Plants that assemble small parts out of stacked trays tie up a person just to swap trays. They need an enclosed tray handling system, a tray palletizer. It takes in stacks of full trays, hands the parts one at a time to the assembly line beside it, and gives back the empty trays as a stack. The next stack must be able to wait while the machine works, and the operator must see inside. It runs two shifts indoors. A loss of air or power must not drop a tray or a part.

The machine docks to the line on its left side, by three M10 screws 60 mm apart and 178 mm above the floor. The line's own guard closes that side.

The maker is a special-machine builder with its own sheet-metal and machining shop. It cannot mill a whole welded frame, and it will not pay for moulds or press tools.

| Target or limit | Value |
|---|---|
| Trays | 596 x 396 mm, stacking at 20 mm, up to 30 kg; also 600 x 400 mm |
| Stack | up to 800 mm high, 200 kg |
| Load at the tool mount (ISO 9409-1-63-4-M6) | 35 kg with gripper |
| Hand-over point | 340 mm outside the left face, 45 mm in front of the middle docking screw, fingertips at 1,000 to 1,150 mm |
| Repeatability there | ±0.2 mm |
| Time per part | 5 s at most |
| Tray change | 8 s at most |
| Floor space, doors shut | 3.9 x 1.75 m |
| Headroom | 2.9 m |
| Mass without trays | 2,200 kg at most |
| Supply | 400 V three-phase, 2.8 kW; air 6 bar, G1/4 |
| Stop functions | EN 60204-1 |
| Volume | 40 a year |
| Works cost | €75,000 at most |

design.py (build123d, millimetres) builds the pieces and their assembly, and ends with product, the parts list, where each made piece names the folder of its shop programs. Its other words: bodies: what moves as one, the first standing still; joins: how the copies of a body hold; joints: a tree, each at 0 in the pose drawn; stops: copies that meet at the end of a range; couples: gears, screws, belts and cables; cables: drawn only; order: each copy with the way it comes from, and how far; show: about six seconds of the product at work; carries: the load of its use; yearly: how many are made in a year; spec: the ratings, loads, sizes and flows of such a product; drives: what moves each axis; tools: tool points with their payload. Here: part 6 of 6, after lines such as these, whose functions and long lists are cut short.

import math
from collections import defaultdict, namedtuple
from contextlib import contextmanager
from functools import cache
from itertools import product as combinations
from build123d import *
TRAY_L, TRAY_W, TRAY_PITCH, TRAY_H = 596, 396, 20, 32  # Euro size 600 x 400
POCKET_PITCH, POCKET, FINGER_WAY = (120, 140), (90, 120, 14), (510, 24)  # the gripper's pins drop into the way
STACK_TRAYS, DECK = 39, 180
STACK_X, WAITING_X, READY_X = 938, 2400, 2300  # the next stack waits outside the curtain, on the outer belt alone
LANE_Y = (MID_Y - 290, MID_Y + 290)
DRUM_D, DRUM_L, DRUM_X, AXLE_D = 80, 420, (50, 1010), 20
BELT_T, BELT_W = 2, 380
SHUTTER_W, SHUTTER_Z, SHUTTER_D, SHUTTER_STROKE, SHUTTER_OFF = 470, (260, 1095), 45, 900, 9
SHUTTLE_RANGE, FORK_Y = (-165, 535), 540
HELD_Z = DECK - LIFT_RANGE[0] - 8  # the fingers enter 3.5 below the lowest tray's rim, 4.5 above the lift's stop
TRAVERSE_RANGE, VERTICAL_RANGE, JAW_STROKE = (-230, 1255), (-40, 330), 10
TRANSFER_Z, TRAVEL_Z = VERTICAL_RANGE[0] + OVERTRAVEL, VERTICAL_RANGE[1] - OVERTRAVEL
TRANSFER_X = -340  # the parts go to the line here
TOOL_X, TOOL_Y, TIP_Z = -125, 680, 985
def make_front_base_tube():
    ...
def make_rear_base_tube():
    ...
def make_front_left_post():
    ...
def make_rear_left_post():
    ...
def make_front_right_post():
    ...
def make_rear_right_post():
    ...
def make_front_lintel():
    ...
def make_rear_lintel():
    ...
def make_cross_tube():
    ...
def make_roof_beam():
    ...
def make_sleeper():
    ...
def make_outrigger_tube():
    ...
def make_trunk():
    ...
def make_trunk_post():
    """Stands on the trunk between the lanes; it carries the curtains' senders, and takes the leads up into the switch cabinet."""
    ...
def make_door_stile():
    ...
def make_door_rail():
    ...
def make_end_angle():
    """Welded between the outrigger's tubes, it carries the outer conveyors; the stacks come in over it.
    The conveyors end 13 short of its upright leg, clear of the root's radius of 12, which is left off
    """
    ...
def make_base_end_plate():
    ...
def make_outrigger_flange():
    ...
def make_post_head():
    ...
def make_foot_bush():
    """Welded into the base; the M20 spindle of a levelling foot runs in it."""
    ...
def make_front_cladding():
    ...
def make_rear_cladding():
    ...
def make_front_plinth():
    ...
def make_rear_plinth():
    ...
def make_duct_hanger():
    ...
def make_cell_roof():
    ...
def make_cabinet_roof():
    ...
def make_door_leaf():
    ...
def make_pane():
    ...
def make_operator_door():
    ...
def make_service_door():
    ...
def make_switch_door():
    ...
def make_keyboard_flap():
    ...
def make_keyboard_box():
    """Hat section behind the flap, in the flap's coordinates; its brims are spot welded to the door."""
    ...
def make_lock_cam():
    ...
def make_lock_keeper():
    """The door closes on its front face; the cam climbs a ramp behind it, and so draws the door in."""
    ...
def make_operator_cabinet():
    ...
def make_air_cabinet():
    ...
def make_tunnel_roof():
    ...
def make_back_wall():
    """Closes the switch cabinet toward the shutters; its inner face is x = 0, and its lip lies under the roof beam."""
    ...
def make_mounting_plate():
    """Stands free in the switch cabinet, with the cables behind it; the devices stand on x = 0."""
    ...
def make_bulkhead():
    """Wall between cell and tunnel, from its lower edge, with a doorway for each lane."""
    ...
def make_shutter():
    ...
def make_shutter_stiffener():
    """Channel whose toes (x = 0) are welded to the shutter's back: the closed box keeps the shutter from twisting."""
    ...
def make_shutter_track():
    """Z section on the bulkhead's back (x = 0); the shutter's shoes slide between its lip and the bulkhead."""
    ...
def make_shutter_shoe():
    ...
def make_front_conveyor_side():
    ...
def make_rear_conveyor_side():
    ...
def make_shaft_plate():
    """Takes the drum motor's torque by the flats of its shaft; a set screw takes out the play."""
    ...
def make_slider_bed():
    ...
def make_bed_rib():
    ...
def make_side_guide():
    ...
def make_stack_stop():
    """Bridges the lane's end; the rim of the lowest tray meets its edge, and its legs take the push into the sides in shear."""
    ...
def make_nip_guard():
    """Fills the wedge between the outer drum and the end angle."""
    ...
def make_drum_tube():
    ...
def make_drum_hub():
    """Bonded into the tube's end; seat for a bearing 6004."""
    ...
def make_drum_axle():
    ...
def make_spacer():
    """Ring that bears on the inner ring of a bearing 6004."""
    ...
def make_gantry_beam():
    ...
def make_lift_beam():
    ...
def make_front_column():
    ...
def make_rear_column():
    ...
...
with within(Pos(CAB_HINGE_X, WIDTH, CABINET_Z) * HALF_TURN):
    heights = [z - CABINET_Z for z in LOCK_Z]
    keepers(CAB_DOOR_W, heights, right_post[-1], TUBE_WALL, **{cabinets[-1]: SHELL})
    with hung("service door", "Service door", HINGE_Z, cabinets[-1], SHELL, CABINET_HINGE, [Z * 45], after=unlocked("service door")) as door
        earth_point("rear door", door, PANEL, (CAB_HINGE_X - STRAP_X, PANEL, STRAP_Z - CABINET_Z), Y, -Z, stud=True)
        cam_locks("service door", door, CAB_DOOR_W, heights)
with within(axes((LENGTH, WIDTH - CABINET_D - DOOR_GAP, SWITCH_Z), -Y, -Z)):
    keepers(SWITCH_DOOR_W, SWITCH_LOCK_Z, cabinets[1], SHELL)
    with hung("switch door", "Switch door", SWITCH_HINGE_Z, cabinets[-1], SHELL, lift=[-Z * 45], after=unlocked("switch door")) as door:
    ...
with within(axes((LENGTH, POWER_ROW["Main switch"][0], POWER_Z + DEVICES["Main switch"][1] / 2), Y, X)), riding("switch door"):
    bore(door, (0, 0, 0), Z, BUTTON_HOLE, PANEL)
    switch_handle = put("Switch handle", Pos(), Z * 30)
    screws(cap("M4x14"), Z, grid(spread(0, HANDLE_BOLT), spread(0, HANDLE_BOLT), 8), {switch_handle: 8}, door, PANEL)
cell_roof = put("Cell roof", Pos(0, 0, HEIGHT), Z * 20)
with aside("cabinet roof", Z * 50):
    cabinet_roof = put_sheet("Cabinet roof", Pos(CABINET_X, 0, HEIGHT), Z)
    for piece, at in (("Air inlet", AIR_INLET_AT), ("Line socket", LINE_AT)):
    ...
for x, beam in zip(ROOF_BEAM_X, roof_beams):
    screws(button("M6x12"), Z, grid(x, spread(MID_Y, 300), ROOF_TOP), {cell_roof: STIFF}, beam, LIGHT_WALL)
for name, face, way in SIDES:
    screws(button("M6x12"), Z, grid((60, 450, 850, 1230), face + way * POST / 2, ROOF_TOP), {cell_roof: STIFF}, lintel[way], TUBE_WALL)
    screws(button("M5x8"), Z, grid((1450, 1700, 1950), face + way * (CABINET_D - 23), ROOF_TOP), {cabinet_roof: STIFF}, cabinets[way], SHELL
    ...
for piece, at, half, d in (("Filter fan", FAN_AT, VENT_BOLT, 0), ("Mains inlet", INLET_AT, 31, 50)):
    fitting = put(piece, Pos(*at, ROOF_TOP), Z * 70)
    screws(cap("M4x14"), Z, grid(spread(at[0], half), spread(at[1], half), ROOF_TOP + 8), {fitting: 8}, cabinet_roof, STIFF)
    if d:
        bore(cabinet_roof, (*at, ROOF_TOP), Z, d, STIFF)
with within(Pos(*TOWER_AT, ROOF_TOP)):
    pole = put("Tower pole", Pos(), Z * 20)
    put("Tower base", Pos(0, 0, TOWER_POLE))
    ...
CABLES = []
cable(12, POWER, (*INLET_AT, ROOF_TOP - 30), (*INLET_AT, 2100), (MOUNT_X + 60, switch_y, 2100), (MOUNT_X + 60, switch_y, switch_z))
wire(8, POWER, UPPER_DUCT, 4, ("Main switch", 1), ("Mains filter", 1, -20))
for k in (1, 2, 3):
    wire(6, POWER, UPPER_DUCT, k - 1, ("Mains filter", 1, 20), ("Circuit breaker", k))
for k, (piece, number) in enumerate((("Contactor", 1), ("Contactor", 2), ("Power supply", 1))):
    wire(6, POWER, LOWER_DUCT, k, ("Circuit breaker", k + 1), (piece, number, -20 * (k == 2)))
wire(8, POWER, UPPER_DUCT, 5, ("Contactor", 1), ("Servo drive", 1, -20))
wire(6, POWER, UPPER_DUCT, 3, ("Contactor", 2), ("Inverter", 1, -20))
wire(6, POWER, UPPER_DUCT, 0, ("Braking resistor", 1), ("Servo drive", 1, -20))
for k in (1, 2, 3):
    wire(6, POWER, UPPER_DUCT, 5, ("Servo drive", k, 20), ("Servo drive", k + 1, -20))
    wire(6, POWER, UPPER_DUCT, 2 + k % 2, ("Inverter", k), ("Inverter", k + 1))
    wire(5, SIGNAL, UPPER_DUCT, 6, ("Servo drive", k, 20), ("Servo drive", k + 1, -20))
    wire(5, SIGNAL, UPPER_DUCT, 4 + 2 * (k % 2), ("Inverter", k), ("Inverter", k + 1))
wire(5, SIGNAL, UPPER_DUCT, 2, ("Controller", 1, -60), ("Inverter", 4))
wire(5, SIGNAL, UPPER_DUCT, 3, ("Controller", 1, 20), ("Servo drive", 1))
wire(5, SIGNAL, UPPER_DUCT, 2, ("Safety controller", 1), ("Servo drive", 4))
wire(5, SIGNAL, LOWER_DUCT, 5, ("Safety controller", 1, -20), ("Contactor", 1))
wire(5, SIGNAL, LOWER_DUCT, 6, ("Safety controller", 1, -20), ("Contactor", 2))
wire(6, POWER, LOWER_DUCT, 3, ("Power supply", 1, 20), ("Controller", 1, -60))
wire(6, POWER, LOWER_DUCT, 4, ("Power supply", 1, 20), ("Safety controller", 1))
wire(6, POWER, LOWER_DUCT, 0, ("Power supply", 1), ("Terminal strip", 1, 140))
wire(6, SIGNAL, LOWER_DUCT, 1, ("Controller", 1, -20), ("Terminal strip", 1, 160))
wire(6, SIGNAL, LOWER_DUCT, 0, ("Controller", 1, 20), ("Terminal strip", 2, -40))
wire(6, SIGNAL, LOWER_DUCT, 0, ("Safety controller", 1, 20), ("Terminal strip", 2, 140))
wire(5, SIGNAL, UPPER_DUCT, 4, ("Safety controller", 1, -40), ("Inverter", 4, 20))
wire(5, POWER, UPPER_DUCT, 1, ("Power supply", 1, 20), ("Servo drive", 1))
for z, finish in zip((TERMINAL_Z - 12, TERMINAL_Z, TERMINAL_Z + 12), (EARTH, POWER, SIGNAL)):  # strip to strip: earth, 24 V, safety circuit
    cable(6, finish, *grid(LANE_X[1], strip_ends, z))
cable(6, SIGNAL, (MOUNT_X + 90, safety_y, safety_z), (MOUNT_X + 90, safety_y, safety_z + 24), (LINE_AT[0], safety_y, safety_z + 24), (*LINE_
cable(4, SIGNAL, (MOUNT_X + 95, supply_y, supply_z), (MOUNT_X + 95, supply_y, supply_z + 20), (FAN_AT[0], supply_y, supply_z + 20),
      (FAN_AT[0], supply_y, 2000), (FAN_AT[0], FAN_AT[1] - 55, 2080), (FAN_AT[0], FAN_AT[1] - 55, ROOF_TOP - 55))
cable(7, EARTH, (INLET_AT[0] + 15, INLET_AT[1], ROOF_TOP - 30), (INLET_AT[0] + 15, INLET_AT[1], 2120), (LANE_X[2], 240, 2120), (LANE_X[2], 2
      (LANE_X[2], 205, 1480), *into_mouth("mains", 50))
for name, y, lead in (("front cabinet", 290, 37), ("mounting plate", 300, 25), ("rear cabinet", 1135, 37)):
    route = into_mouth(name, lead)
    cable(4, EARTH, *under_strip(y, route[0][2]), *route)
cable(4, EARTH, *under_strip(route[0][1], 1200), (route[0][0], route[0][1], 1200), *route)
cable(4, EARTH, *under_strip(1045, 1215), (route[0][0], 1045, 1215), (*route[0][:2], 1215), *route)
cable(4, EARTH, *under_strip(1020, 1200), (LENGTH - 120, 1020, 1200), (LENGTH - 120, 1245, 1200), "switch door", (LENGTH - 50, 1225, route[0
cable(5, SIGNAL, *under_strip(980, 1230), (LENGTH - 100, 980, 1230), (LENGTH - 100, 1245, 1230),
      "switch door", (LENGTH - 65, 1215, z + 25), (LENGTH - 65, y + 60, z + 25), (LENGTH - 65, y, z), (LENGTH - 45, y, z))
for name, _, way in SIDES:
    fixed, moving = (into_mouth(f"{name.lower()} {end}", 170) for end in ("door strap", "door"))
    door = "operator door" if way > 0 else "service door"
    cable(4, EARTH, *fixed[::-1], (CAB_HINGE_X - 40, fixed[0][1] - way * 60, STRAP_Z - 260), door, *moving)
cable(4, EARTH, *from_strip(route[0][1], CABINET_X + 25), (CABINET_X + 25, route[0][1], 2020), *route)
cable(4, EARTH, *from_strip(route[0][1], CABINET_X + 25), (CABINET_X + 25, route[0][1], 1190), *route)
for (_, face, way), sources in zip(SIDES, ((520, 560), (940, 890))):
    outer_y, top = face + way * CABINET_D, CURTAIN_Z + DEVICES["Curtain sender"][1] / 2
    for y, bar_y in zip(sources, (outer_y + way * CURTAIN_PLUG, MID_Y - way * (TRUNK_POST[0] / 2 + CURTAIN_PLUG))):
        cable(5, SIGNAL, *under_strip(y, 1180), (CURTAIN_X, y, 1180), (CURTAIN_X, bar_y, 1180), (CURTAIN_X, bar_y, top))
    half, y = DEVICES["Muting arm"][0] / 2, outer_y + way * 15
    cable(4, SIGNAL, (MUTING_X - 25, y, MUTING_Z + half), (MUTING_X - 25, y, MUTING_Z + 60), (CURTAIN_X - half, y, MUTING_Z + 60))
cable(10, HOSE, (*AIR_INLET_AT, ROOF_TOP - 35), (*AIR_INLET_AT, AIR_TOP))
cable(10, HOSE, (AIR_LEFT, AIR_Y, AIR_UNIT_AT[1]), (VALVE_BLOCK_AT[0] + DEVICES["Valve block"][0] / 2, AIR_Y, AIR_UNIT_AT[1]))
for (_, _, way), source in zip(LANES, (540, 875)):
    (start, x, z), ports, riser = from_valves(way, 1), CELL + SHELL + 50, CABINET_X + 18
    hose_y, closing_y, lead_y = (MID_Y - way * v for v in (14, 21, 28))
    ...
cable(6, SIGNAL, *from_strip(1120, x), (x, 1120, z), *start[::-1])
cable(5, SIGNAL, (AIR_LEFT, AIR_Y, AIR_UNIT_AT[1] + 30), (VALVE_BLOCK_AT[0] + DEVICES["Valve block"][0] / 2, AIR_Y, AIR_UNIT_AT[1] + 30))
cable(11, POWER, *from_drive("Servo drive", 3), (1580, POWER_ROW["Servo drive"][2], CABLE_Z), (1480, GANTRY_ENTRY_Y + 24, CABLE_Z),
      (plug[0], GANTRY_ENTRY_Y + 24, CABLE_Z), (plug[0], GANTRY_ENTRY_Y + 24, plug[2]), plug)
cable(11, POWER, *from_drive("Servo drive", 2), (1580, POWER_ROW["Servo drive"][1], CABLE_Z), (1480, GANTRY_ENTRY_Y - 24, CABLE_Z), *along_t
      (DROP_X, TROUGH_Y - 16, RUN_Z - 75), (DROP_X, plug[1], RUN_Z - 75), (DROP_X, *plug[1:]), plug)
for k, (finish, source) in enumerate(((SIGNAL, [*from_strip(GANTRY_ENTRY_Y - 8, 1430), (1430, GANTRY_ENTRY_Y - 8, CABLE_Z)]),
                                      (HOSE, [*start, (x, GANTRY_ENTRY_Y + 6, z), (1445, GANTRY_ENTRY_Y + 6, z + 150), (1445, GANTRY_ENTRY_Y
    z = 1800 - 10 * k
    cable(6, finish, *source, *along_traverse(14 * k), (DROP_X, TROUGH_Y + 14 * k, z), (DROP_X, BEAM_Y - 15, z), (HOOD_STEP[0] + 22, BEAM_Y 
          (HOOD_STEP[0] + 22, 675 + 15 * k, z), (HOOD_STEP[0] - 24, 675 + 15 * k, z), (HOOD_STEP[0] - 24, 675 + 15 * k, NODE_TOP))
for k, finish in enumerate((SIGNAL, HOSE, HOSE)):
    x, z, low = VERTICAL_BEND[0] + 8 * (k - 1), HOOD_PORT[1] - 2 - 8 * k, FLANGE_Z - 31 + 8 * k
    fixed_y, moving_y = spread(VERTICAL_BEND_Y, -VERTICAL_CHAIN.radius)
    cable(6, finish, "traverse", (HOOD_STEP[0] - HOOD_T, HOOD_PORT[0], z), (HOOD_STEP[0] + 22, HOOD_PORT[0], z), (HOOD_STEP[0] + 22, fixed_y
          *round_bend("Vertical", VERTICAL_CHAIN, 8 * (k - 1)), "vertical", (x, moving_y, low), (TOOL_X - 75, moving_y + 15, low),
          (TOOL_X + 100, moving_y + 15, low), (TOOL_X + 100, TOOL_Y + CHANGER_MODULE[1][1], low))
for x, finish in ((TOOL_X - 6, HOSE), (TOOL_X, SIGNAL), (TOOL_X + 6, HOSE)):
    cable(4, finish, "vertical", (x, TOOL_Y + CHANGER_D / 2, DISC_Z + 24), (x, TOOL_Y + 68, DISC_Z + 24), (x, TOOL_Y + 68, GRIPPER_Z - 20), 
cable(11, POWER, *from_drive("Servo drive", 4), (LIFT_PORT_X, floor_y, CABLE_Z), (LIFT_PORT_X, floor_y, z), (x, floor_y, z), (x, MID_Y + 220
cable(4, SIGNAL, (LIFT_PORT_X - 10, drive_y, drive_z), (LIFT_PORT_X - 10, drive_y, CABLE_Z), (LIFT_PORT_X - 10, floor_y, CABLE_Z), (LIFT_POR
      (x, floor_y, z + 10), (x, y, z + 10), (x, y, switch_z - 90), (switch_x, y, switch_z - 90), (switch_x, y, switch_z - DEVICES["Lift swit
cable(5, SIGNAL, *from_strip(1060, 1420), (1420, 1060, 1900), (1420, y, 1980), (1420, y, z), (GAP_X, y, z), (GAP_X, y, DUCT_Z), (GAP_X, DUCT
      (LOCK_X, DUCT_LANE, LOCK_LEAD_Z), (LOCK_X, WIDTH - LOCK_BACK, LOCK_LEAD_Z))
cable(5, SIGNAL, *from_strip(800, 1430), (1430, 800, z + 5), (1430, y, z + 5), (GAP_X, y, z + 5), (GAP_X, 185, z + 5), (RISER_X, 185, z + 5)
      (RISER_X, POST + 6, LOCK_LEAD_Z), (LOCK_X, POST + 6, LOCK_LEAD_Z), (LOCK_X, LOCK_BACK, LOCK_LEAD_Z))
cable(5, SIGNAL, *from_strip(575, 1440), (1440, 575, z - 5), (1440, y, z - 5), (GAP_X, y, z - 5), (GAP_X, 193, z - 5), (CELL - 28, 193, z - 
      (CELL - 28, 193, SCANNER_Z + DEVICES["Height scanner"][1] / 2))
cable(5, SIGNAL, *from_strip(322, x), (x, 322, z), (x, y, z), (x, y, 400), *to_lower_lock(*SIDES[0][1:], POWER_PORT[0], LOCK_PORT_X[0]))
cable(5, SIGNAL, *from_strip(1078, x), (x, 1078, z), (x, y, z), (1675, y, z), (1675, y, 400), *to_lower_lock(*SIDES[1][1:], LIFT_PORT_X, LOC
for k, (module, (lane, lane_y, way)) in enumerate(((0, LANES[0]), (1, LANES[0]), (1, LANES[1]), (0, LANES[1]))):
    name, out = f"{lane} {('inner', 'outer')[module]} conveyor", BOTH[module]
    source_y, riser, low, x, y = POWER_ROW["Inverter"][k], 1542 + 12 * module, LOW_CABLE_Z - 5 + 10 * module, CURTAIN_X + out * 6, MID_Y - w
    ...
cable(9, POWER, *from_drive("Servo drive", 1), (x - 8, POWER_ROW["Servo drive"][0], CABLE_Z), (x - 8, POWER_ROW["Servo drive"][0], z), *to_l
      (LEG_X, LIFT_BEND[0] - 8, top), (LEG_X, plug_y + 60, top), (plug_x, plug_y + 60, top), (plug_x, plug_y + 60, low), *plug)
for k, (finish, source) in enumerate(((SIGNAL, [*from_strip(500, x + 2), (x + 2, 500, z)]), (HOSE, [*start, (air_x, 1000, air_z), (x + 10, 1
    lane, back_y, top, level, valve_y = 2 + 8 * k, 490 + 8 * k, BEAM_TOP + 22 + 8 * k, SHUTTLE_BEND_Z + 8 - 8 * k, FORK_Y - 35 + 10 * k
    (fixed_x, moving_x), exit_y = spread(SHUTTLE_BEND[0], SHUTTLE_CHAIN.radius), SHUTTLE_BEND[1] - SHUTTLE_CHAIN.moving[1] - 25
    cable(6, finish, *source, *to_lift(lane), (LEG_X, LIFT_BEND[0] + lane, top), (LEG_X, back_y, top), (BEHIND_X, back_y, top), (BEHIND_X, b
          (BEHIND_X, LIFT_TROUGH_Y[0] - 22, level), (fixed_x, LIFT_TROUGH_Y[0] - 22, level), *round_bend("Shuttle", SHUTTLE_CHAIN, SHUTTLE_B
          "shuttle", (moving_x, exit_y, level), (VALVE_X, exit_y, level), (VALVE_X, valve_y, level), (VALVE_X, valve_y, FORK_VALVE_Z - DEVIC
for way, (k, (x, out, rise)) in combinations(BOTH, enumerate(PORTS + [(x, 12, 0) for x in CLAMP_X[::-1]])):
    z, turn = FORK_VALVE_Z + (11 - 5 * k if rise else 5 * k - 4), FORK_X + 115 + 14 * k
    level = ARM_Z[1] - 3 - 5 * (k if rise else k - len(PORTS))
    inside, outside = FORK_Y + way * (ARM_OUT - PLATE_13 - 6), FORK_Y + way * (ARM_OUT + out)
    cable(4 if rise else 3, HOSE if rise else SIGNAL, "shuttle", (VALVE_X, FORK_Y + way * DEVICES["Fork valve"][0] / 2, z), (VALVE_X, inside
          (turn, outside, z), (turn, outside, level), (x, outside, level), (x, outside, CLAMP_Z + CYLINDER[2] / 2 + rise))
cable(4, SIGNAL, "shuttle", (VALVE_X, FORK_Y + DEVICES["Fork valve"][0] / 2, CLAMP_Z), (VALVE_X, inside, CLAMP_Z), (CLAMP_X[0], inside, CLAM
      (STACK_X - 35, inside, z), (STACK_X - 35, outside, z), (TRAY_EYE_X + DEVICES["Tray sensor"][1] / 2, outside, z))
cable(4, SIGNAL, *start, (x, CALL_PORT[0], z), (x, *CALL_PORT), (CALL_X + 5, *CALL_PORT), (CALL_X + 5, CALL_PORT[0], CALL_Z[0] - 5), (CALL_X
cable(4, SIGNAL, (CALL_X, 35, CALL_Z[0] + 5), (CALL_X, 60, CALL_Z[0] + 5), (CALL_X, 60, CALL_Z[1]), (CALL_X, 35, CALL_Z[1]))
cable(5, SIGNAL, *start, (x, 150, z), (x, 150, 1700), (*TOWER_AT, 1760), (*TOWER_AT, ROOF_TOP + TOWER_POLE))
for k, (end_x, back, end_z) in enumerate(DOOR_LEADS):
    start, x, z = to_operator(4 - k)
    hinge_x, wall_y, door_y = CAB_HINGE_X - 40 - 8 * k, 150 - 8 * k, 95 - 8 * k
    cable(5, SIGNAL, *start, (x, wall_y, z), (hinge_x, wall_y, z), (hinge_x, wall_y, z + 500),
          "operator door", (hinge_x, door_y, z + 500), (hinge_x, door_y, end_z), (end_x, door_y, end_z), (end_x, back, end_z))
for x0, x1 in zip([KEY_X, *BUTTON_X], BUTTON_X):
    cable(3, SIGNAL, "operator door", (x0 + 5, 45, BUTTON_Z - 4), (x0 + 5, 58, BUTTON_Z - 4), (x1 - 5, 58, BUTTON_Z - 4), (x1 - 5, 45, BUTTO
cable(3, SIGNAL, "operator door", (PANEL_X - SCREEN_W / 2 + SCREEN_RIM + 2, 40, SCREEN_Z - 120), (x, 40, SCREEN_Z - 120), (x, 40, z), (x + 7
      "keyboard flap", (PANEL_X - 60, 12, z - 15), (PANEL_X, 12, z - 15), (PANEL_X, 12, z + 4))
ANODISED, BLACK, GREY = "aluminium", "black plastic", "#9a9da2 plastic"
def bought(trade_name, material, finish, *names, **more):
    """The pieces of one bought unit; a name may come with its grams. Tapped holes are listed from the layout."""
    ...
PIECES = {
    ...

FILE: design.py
    **bought("circuit breaker 400 V 10 A, three poles, rail clip", "PA6 V0", "#e4e4e0 plastic", "Circuit breaker"),
    **bought("safety contactor 400 V 18 A, coil 24 V, rail clip", "PA6 V0", "#55585c plastic", "Contactor"),
    **bought("power supply 400 V to 24 V 20 A, eight fused outputs of 4 A, rail clip", "aluminium", ANODISED, ("Power supply", 1200)),
    **bought("motion controller 24 V 15 W with inputs and outputs, rail clip", "PC V0", "#d8d8d4 plastic", ("Controller", 900)),
    **bought("safety controller 24 V 6 W, rail clip", "PC V0", "#e8c818 plastic", ("Safety controller", 550)),
    **bought("terminal block strip with earth terminals, rail clip", "PA6 V0", GREY, ("Terminal strip", 800)),
}


ROW_Y = TOOL_Y - FORK_Y - POCKET_PITCH[1] / 2  # shuttle travel that brings the rear row of pockets under the tool
FEED = READY_X - WAITING_X
SHOW = [
    {"move": {"vertical": TRAVEL_Z, "shuttle": ROW_Y}, "seconds": 0.6},
    {"move": {"traverse": STACK_X - POCKET_PITCH[0] / 2 - TOOL_X,
              "front waiting stack": FEED, "front outer conveyor": math.degrees(FEED / (DRUM_D / 2 + BELT_T))}, "seconds": 1.2},
    {"move": {"vertical": HELD_Z + TRAY_PITCH - POCKET[2] + 2 - TIP_Z}, "seconds": 0.4},
    {"move": {name: JAW_STROKE for name, _ in JAWS}, "seconds": 0.2},
    {"move": {"vertical": TRAVEL_Z}, "seconds": 0.4},
    {"move": {"traverse": TRANSFER_X - TOOL_X}, "seconds": 1.3},
    {"move": {"vertical": TRANSFER_Z, "shuttle": LANE_Y[1] - FORK_Y}, "seconds": 0.9},
    {"move": {"lift": DECK + STACK_TRAYS * TRAY_PITCH - HELD_Z, **{name: 0 for name, _ in JAWS}}, "seconds": 0.6},
    {"move": {j["name"]: j["range"][1] for j in CLAMPS}, "seconds": 0.4},
    {"move": {"rear shutter": SHUTTER_STROKE * 0.6}, "seconds": 1.5},
]

if __name__ == "__main__":
    assembly = Compound(children=[
        PLACES["Front base tube"][0] * make_front_base_tube(),  # Front base tube-1
        PLACES["Rear base tube"][0] * make_rear_base_tube(),  # Rear base tube-1
        PLACES["Front left post"][0] * make_front_left_post(),  # Front left post-1
        PLACES["Rear left post"][0] * make_rear_left_post(),  # Rear left post-1
        PLACES["Front right post"][0] * make_front_right_post(),  # Front right post-1
        PLACES["Rear right post"][0] * make_rear_right_post(),  # Rear right post-1
        PLACES["Front lintel"][0] * make_front_lintel(),  # Front lintel-1
        PLACES["Rear lintel"][0] * make_rear_lintel(),  # Rear lintel-1
        PLACES["Cross tube"][0] * make_cross_tube(),  # Cross tube-1
        *copies("Roof beam", make_roof_beam()),  # Roof beam
        *copies("Sleeper", make_sleeper()),  # Sleeper
        *copies("Outrigger tube", make_outrigger_tube()),  # Outrigger tube
        PLACES["Trunk"][0] * make_trunk(),  # Trunk-1
        PLACES["Trunk post"][0] * make_trunk_post(),  # Trunk post-1
        *copies("Door stile", make_door_stile()),  # Door stile
        *copies("Door rail", make_door_rail()),  # Door rail
        PLACES["End angle"][0] * make_end_angle(),  # End angle-1
        *copies("Base end plate", make_base_end_plate()),  # Base end plate
        *copies("Outrigger flange", make_outrigger_flange()),  # Outrigger flange
        *copies("Bracket arm", make_bracket_arm()),  # Bracket arm
        *copies("Bracket foot", make_bracket_foot()),  # Bracket foot
        *copies("Duct hanger", make_duct_hanger()),  # Duct hanger
        PLACES["Post head"][0] * make_post_head(),  # Post head-1
        *copies("Foot bush", make_foot_bush()),  # Foot bush
        PLACES["Front cladding"][0] * make_front_cladding(),  # Front cladding-1
        PLACES["Front plinth"][0] * make_front_plinth(),  # Front plinth-1
        PLACES["Rear plinth"][0] * make_rear_plinth(),  # Rear plinth-1
        *copies("Shutter", make_shutter()),  # Shutter
        *copies("Shutter stiffener", make_shutter_stiffener()),  # Shutter stiffener
        PLACES["Bulkhead"][0] * make_bulkhead(),  # Bulkhead-1
        PLACES["Cell roof"][0] * make_cell_roof(),  # Cell roof-1
        PLACES["Rear cladding"][0] * make_rear_cladding(),  # Rear cladding-1
        PLACES["Cabinet roof"][0] * make_cabinet_roof(),  # Cabinet roof-1
        *copies("Door leaf", make_door_leaf()),  # Door leaf
        PLACES["Operator door"][0] * make_operator_door(),  # Operator door-1
        PLACES["Service door"][0] * make_service_door(),  # Service door-1
        PLACES["Switch door"][0] * make_switch_door(),  # Switch door-1
        PLACES["Keyboard flap"][0] * make_keyboard_flap(),  # Keyboard flap-1
        PLACES["Keyboard box"][0] * make_keyboard_box(),  # Keyboard box-1
        PLACES["Operator cabinet"][0] * make_operator_cabinet(),  # Operator cabinet-1
        PLACES["Air cabinet"][0] * make_air_cabinet(),  # Air cabinet-1
        PLACES["Tunnel roof"][0] * make_tunnel_roof(),  # Tunnel roof-1
        PLACES["Mounting plate"][0] * make_mounting_plate(),  # Mounting plate-1
        PLACES["Back wall"][0] * make_back_wall(),  # Back wall-1
        *copies("Shutter track", make_shutter_track()),  # Shutter track
        *copies("Front conveyor side", make_front_conveyor_side()),  # Front conveyor side
        *copies("Rear conveyor side", make_rear_conveyor_side()),  # Rear conveyor side
        *copies("Stop bar", make_stop_bar()),  # Stop bar
        *copies("Lock cam", make_lock_cam()),  # Lock cam
        *copies("Idler washer", make_idler_washer()),  # Idler washer
        *copies("Drum tube", make_drum_tube()),  # Drum tube
        *copies("Drum hub", make_drum_hub()),  # Drum hub
        *copies("Shaft plate", make_shaft_plate()),  # Shaft plate
        *copies("Damper holder", make_damper_holder()),  # Damper holder
        *copies("Drum axle", make_drum_axle()),  # Drum axle
        PLACES["Cross shaft"][0] * make_cross_shaft(),  # Cross shaft-1
        *copies("Idler pin", make_idler_pin()),  # Idler pin
        *copies("Idler foot", make_idler_foot()),  # Idler foot
        *copies("Spacer", make_spacer()),  # Spacer
        *copies("Slider bed", make_slider_bed()),  # Slider bed
        *copies("Bed rib", make_bed_rib()),  # Bed rib
        *copies("Stack stop", make_stack_stop()),  # Stack stop
        *copies("Nip guard", make_nip_guard()),  # Nip guard
        *copies("Tray finger", make_tray_finger()),  # Tray finger
        PLACES["Shuttle chain bracket"][0] * make_shuttle_chain_bracket(),  # Shuttle chain bracket-1
        PLACES["Traverse chain bracket"][0] * make_traverse_chain_bracket(),  # Traverse chain bracket-1
        *copies("Gripper finger", make_gripper_finger()),  # Gripper finger
        *copies("Tray pad", make_tray_pad()),  # Tray pad
        *copies("Shutter shoe", make_shutter_shoe()),  # Shutter shoe
        *copies("Pane", make_pane()),  # Pane
        *copies("Side guide", make_side_guide()),  # Side guide
        PLACES["Gantry beam"][0] * make_gantry_beam(),  # Gantry beam-1
        PLACES["Lift beam"][0] * make_lift_beam(),  # Lift beam-1
        PLACES["Front column"][0] * make_front_column(),  # Front column-1
        PLACES["Rear column"][0] * make_rear_column(),  # Rear column-1
        PLACES["Vertical profile"][0] * make_vertical_profile(),  # Vertical profile-1
        *copies("Beam trough", make_beam_trough()),  # Beam trough
        *copies("Column angle", make_column_angle()),  # Column angle
        PLACES["Traverse cover"][0] * make_traverse_cover(),  # Traverse cover-1
        PLACES["Shuttle cover"][0] * make_shuttle_cover(),  # Shuttle cover-1
        *copies("Column cover", make_column_cover()),  # Column cover
        PLACES["Chain mast"][0] * make_chain_mast(),  # Chain mast-1
        PLACES["Chain post"][0] * make_chain_post(),  # Chain post-1
        PLACES["Lift trough"][0] * make_lift_trough(),  # Lift trough-1
        *copies("Clamp cover", make_clamp_cover()),  # Clamp cover
        PLACES["Gantry hood"][0] * make_gantry_hood(),  # Gantry hood-1
        *copies("Lock keeper", make_lock_keeper()),  # Lock keeper
        PLACES["Gearbox plate"][0] * make_gearbox_plate(),  # Gearbox plate-1
        *copies("Idler roller", make_idler_roller()),  # Idler roller
        *copies("Lift dog", make_lift_dog()),  # Lift dog
        PLACES["Shuttle dog"][0] * make_shuttle_dog(),  # Shuttle dog-1
        PLACES["Traverse dog"][0] * make_traverse_dog(),  # Traverse dog-1
        *copies("Stop block", make_stop_block()),  # Stop block
        PLACES["Front lift plate"][0] * make_front_lift_plate(),  # Front lift plate-1
        PLACES["Rear lift plate"][0] * make_rear_lift_plate(),  # Rear lift plate-1
        PLACES["Shuttle plate"][0] * make_shuttle_plate(),  # Shuttle plate-1
        *copies("Fork arm", make_fork_arm()),  # Fork arm
        PLACES["Fork tie"][0] * make_fork_tie(),  # Fork tie-1
        PLACES["Beam end plate"][0] * make_beam_end_plate(),  # Beam end plate-1
        PLACES["Carriage plate"][0] * make_carriage_plate(),  # Carriage plate-1
        PLACES["Bearing plate"][0] * make_bearing_plate(),  # Bearing plate-1
        PLACES["Motor plate"][0] * make_motor_plate(),  # Motor plate-1
        PLACES["Nut housing"][0] * make_nut_housing(),  # Nut housing-1
        PLACES["Slide plate"][0] * make_slide_plate(),  # Slide plate-1
        PLACES["Tool flange"][0] * make_tool_flange(),  # Tool flange-1
        PLACES["Gripper neck"][0] * make_gripper_neck(),  # Gripper neck-1
        *copies("Belt clamp", make_belt_clamp()),  # Belt clamp
        *copies("Column cap", make_column_cap()),  # Column cap
        PLACES["Lift beam cap"][0] * make_lift_beam_cap(),  # Lift beam cap-1
        PLACES["Gripper disc"][0] * make_gripper_disc(),  # Gripper disc-1
        *copies("Cap screw M6x25", make_screw("ISO4762 M6x25")),  # Cap screw M6x25
        *copies("Button screw M5x16", make_screw("ISO7380 M5x16")),  # Button screw M5x16
        *copies("Cap screw M6x35", make_screw("ISO4762 M6x35")),  # Cap screw M6x35
        *copies("Cap screw M10x30", make_screw("ISO4762 M10x30")),  # Cap screw M10x30
        *copies("Cap screw M8x20", make_screw("ISO4762 M8x20")),  # Cap screw M8x20

        *copies("Cap screw M5x20", make_screw("ISO4762 M5x20")),  # Cap screw M5x20
        *copies("Cap screw M6x20", make_screw("ISO4762 M6x20")),  # Cap screw M6x20
        *copies("Cap screw M6x55", make_screw("ISO4762 M6x55")),  # Cap screw M6x55
        *copies("Cap screw M8x25", make_screw("ISO4762 M8x25")),  # Cap screw M8x25
        *copies("Cap screw M4x16", make_screw("ISO4762 M4x16")),  # Cap screw M4x16
        *copies("Button screw M6x16", make_screw("ISO7380 M6x16")),  # Button screw M6x16
        *copies("Cap screw M10x35", make_screw("ISO4762 M10x35")),  # Cap screw M10x35
        *copies("Button screw M5x8", make_screw("ISO7380 M5x8")),  # Button screw M5x8
        *copies("Cap screw M6x30", make_screw("ISO4762 M6x30")),  # Cap screw M6x30
        *copies("Cap screw M5x12", make_screw("ISO4762 M5x12")),  # Cap screw M5x12
        *copies("Button screw M6x25", make_screw("ISO7380 M6x25")),  # Button screw M6x25
        *copies("Button screw M5x20", make_screw("ISO7380 M5x20")),  # Button screw M5x20
        *copies("Button screw M5x10", make_screw("ISO7380 M5x10")),  # Button screw M5x10
        *copies("Button screw M6x12", make_screw("ISO7380 M6x12")),  # Button screw M6x12
        *copies("Cap screw M5x16", make_screw("ISO4762 M5x16")),  # Cap screw M5x16
        *copies("Cap screw M6x16", make_screw("ISO4762 M6x16")),  # Cap screw M6x16
        *copies("Cap screw M8x30", make_screw("ISO4762 M8x30")),  # Cap screw M8x30
        *copies("Cap screw M10x25", make_screw("ISO4762 M10x25")),  # Cap screw M10x25
        *copies("Cap screw M5x10", make_screw("ISO4762 M5x10")),  # Cap screw M5x10
        *copies("Cap screw M6x60", make_screw("ISO4762 M6x60")),  # Cap screw M6x60
        *copies("Button screw M5x25", make_screw("ISO7380 M5x25")),  # Button screw M5x25
        *copies("Cap screw M4x25", make_screw("ISO4762 M4x25")),  # Cap screw M4x25
        *copies("Cap screw M5x8", make_screw("ISO4762 M5x8")),  # Cap screw M5x8
        *copies("Cap screw M8x16", make_screw("ISO4762 M8x16")),  # Cap screw M8x16
        *copies("Cap screw M4x14", make_screw("ISO4762 M4x14")),  # Cap screw M4x14
        *copies("Cap screw M12x30", make_screw("ISO4762 M12x30")),  # Cap screw M12x30
        PLACES["Cap screw M6x40"][0] * make_screw("ISO4762 M6x40"),  # Cap screw M6x40-1
        *copies("Cap screw M8x35", make_screw("ISO4762 M8x35")),  # Cap screw M8x35
        *copies("Button screw M6x20", make_screw("ISO7380 M6x20")),  # Button screw M6x20
        *copies("Cap screw M6x90", make_screw("ISO4762 M6x90")),  # Cap screw M6x90
        *copies("Button screw M5x12", make_screw("ISO7380 M5x12")),  # Button screw M5x12
        *copies("Button screw M8x16", make_screw("ISO7380 M8x16")),  # Button screw M8x16
        *copies("Cap screw M4x12", make_screw("ISO4762 M4x12")),  # Cap screw M4x12
        *copies("Cap screw M5x30", make_screw("ISO4762 M5x30")),  # Cap screw M5x30
        *copies("Cap screw M5x25", make_screw("ISO4762 M5x25")),  # Cap screw M5x25
        *copies("Cap screw M4x8", make_screw("ISO4762 M4x8")),  # Cap screw M4x8
        *copies("Button screw M8x12", make_screw("ISO7380 M8x12")),  # Button screw M8x12
        *copies("Foot nut", make_foot_nut()),  # Foot nut
        *copies("Stud nut", make_stud_nut()),  # Stud nut
        *copies("Stud", make_stud()),  # Stud
        *copies("Set screw", make_set_screw()),  # Set screw
        *copies("Pulley pin", make_pulley_pin()),  # Pulley pin
        PLACES["Hub pin"][0] * make_hub_pin(),  # Hub pin-1
        *copies("Flange pin", make_flange_pin()),  # Flange pin
        *copies("Diamond pin", make_diamond_pin()),  # Diamond pin
        *copies("Bracket pin", make_bracket_pin()),  # Bracket pin
        *copies("Clinch nut M4", make_clinch_nut_m4()),  # Clinch nut M4
        *copies("Clinch nut M5", make_clinch_nut_m5()),  # Clinch nut M5
        *copies("Clinch nut M6", make_clinch_nut_m6()),  # Clinch nut M6
        *copies("Stud washer", make_stud_washer()),  # Stud washer
        *copies("Conveyor washer", make_conveyor_washer()),  # Conveyor washer
        *copies("Shim pack", make_shim_pack()),  # Shim pack
        *copies("Outrigger plug", make_outrigger_plug()),  # Outrigger plug
        *copies("Trunk plug", make_trunk_plug()),  # Trunk plug
        *copies("Ring terminal", make_ring_terminal()),  # Ring terminal
        PLACES["Bearing 6002 inner"][0] * make_bearing_6002_inner(),  # Bearing 6002 inner-1
        PLACES["Bearing 6002 outer"][0] * make_bearing_6002_outer(),  # Bearing 6002 outer-1
        *copies("Bearing 6004 inner", make_bearing_6004_inner()),  # Bearing 6004 inner
        *copies("Bearing 6004 outer", make_bearing_6004_outer()),  # Bearing 6004 outer
        *copies("Levelling foot", make_levelling_foot()),  # Levelling foot
        *copies("Buffer", make_buffer()),  # Buffer
        *copies("Damper", make_damper()),  # Damper
        *copies("Damper set screw", make_damper_set_screw()),  # Damper set screw
        *copies("Traverse rail", make_traverse_rail()),  # Traverse rail
        *copies("Lift rail", make_lift_rail()),  # Lift rail
        *copies("Guide block 25", make_guide_block_25()),  # Guide block 25
        *copies("Shuttle rail", make_shuttle_rail()),  # Shuttle rail
        *copies("Vertical rail", make_vertical_rail()),  # Vertical rail
        *copies("Guide block 20", make_guide_block_20()),  # Guide block 20
        PLACES["Traverse belt"][0] * make_traverse_belt(),  # Traverse belt-1
        PLACES["Shuttle belt"][0] * make_shuttle_belt(),  # Shuttle belt-1
        *copies("Lift belt", make_lift_belt()),  # Lift belt
        *copies("Conveyor belt", make_conveyor_belt()),  # Conveyor belt
        *copies("Drive pulley", make_drive_pulley()),  # Drive pulley
        *copies("Lift pulley", make_lift_pulley()),  # Lift pulley
        *copies("Flange bearing", make_flange_bearing()),  # Flange bearing
        *copies("Bearing insert", make_bearing_insert()),  # Bearing insert
        PLACES["Lift chain fixed end"][0] * make_lift_chain_fixed_end(),  # Lift chain fixed end-1
        PLACES["Lift chain loop"][0] * make_lift_chain_loop(),  # Lift chain loop-1
        PLACES["Lift chain moving end"][0] * make_lift_chain_moving_end(),  # Lift chain moving end-1
        PLACES["Traverse chain fixed end"][0] * make_traverse_chain_fixed_end(),  # Traverse chain fixed end-1
        PLACES["Traverse chain loop"][0] * make_traverse_chain_loop(),  # Traverse chain loop-1
        PLACES["Traverse chain moving end"][0] * make_traverse_chain_moving_end(),  # Traverse chain moving end-1
        PLACES["Shuttle chain fixed end"][0] * make_shuttle_chain_fixed_end(),  # Shuttle chain fixed end-1
        PLACES["Shuttle chain loop"][0] * make_shuttle_chain_loop(),  # Shuttle chain loop-1
        PLACES["Shuttle chain moving end"][0] * make_shuttle_chain_moving_end(),  # Shuttle chain moving end-1
        PLACES["Vertical chain fixed end"][0] * make_vertical_chain_fixed_end(),  # Vertical chain fixed end-1
        PLACES["Vertical chain loop"][0] * make_vertical_chain_loop(),  # Vertical chain loop-1
        PLACES["Vertical chain moving end"][0] * make_vertical_chain_moving_end(),  # Vertical chain moving end-1
        PLACES["Traverse motor"][0] * make_traverse_motor(),  # Traverse motor-1
        PLACES["Traverse rotor"][0] * make_traverse_rotor(),  # Traverse rotor-1
        PLACES["Lift motor"][0] * make_lift_motor(),  # Lift motor-1
        PLACES["Lift rotor"][0] * make_lift_rotor(),  # Lift rotor-1
        PLACES["Vertical motor"][0] * make_vertical_motor(),  # Vertical motor-1
        PLACES["Vertical rotor"][0] * make_vertical_rotor(),  # Vertical rotor-1
        PLACES["Shuttle motor"][0] * make_shuttle_motor(),  # Shuttle motor-1
        PLACES["Shuttle rotor"][0] * make_shuttle_rotor(),  # Shuttle rotor-1
        *copies("Motor plug", make_motor_plug()),  # Motor plug
        *copies("Drum motor plug", make_drum_motor_plug()),  # Drum motor plug
        PLACES["Traverse gearbox"][0] * make_traverse_gearbox(),  # Traverse gearbox-1
        PLACES["Traverse gear input"][0] * make_traverse_gear_input(),  # Traverse gear input-1
        PLACES["Traverse gear output"][0] * make_traverse_gear_output(),  # Traverse gear output-1
        PLACES["Shuttle gearbox"][0] * make_shuttle_gearbox(),  # Shuttle gearbox-1
        PLACES["Shuttle gear input"][0] * make_shuttle_gear_input(),  # Shuttle gear input-1
        PLACES["Shuttle gear output"][0] * make_shuttle_gear_output(),  # Shuttle gear output-1
        PLACES["Lift gearbox"][0] * make_lift_gearbox(),  # Lift gearbox-1
        PLACES["Lift gear input"][0] * make_lift_gear_input(),  # Lift gear input-1
        PLACES["Lift gear output"][0] * make_lift_gear_output(),  # Lift gear output-1
        PLACES["Ball screw"][0] * make_ball_screw(),  # Ball screw-1
        PLACES["Ball nut"][0] * make_ball_nut(),  # Ball nut-1
        PLACES["Screw support"][0] * make_screw_support(),  # Screw support-1
        PLACES["Support sleeve"][0] * make_support_sleeve(),  # Support sleeve-1
        PLACES["Coupling"][0] * make_coupling(),  # Coupling-1
        *copies("Drum motor shaft", make_drum_motor_shaft()),  # Drum motor shaft
        *copies("Drum motor shell", make_drum_motor_shell()),  # Drum motor shell
        *copies("Clamp cylinder", make_clamp_cylinder()),  # Clamp cylinder
        *copies("Clamp yoke", make_clamp_yoke()),  # Clamp yoke
        *copies("Shutter cylinder", make_shutter_cylinder()),  # Shutter cylinder
        *copies("Shutter slider", make_shutter_slider()),  # Shutter slider
        PLACES["Changer master"][0] * make_changer_master(),  # Changer master-1
        PLACES["Changer tool side"][0] * make_changer_tool_side(),  # Changer tool side-1
        PLACES["Gripper"][0] * make_gripper(),  # Gripper-1
        *copies("Gripper jaw", make_gripper_jaw()),  # Gripper jaw
        *copies("Tray", make_tray()),  # Tray
        *copies("Hinge frame leaf", make_hinge_frame_leaf()),  # Hinge frame leaf
        *copies("Hinge door leaf", make_hinge_door_leaf()),  # Hinge door leaf
        *copies("Cabinet hinge frame leaf", make_cabinet_hinge_frame_leaf()),  # Cabinet hinge frame leaf
        *copies("Cabinet hinge door leaf", make_cabinet_hinge_door_leaf()),  # Cabinet hinge door leaf
        *copies("Torque hinge frame leaf", make_torque_hinge_frame_leaf()),  # Torque hinge frame leaf
        *copies("Torque hinge flap leaf", make_torque_hinge_flap_leaf()),  # Torque hinge flap leaf
        *copies("Door handle", make_door_handle()),  # Door handle
        *copies("Door striker", make_door_striker()),  # Door striker
        *copies("Door lock", make_door_lock()),  # Door lock
        PLACES["Door seal"][0] * make_door_seal(),  # Door seal-1
        PLACES["Jamb seal"][0] * make_jamb_seal(),  # Jamb seal-1
        PLACES["Flap latch"][0] * make_flap_latch(),  # Flap latch-1
        *copies("Cam lock", make_cam_lock()),  # Cam lock
        *copies("Lock spindle", make_lock_spindle()),  # Lock spindle
        *copies("Panel nut", make_panel_nut()),  # Panel nut
        *copies("Stop button", make_stop_button()),  # Stop button
        *copies("Stop collar", make_stop_collar()),  # Stop collar
        PLACES["Key switch"][0] * make_key_switch(),  # Key switch-1
        *copies("Push button", make_push_button()),  # Push button
        *copies("Call button", make_call_button()),  # Call button
        PLACES["Screen bezel"][0] * make_screen_bezel(),  # Screen bezel-1
        PLACES["Screen glass"][0] * make_screen_glass(),  # Screen glass-1
        PLACES["Keyboard"][0] * make_keyboard(),  # Keyboard-1
        PLACES["Tower pole"][0] * make_tower_pole(),  # Tower pole-1
        PLACES["Tower base"][0] * make_tower_base(),  # Tower base-1
        PLACES["Tower cap"][0] * make_tower_cap(),  # Tower cap-1
        PLACES["Green lamp"][0] * make_green_lamp(),  # Green lamp-1
        PLACES["Amber lamp"][0] * make_amber_lamp(),  # Amber lamp-1
        PLACES["Red lamp"][0] * make_red_lamp(),  # Red lamp-1
        PLACES["Filter fan"][0] * make_filter_fan(),  # Filter fan-1
        PLACES["Outlet filter"][0] * make_outlet_filter(),  # Outlet filter-1
        PLACES["Mains inlet"][0] * make_mains_inlet(),  # Mains inlet-1
        PLACES["Line socket"][0] * make_line_socket(),  # Line socket-1
        *copies("Curtain sender", make_curtain_sender()),  # Curtain sender
        *copies("Curtain receiver", make_curtain_receiver()),  # Curtain receiver
        *copies("Muting arm", make_muting_arm()),  # Muting arm
        *copies("Muting reflector", make_muting_reflector()),  # Muting reflector
        *copies("Slot guard", make_slot_guard()),  # Slot guard
        *copies("Cable entry", make_cable_entry()),  # Cable entry
        *copies("Grommet", make_grommet()),  # Grommet
        *copies("Long grommet", make_long_grommet()),  # Long grommet
        *copies("Sealing grommet", make_sealing_grommet()),  # Sealing grommet
        PLACES["Air inlet"][0] * make_air_inlet(),  # Air inlet-1
        *copies("Photocell", make_photocell()),  # Photocell
        PLACES["Roof duct"][0] * make_roof_duct(),  # Roof duct-1
        PLACES["Base duct"][0] * make_base_duct(),  # Base duct-1
        PLACES["Lift duct"][0] * make_lift_duct(),  # Lift duct-1
        *copies("Cabinet duct", make_cabinet_duct()),  # Cabinet duct
        *copies("Din rail", make_din_rail()),  # Din rail
        *copies("Servo drive", make_servo_drive()),  # Servo drive
        *copies("Inverter", make_inverter()),  # Inverter
        PLACES["Mains filter"][0] * make_mains_filter(),  # Mains filter-1
        PLACES["Braking resistor"][0] * make_braking_resistor(),  # Braking resistor-1
        PLACES["Main switch"][0] * make_main_switch(),  # Main switch-1
        PLACES["Switch handle"][0] * make_switch_handle(),  # Switch handle-1
        PLACES["Air unit"][0] * make_air_unit(),  # Air unit-1
        PLACES["Valve block"][0] * make_valve_block(),  # Valve block-1
        PLACES["Height scanner"][0] * make_height_scanner(),  # Height scanner-1
        PLACES["Lift switch"][0] * make_lift_switch(),  # Lift switch-1
        PLACES["Tray sensor"][0] * make_tray_sensor(),  # Tray sensor-1
        PLACES["Fork valve"][0] * make_fork_valve(),  # Fork valve-1
        PLACES["Valve node"][0] * make_valve_node(),  # Valve node-1
        *copies("Circuit breaker", make_circuit_breaker()),  # Circuit breaker
        *copies("Contactor", make_contactor()),  # Contactor
        PLACES["Power supply"][0] * make_power_supply(),  # Power supply-1
        PLACES["Controller"][0] * make_controller(),  # Controller-1
        PLACES["Safety controller"][0] * make_safety_controller(),  # Safety controller-1
        *copies("Terminal strip", make_terminal_strip()),  # Terminal strip
    ])

product = {
    "name": "Enclosed tray palletizer",
    "yearly": 40,
    "pieces": PIECES,
    "bodies": BODIES,
    "joins": JOINS,
    "joints": JOINTS,
    "stops": STOPS,
    "couples": COUPLES,
    "drives": DRIVES,
    # The gantry carries 35 kg at the changer, gripper included. Grippers are built for each part; this one holds parts of 5 kg.
    "tools": [{"on": changer, "at": [TOOL_X, TOOL_Y, TIP_Z], "payload_kg": 35}, {"on": shuttle_plate, "at": [STACK_X, FORK_Y, HELD_Z], "payload_kg": 30}],
    "cables": CABLES,
    "order": ORDER,
    "show": SHOW,
    "carries": [{"on": ["Slider bed-1"], "newtons": 2000}],  # the heaviest stack
    "spec": {"grams": 1_980_000, "volts": 400, "watts": 2800, "mates": [["Air inlet-1", "G1/4"]]},
}
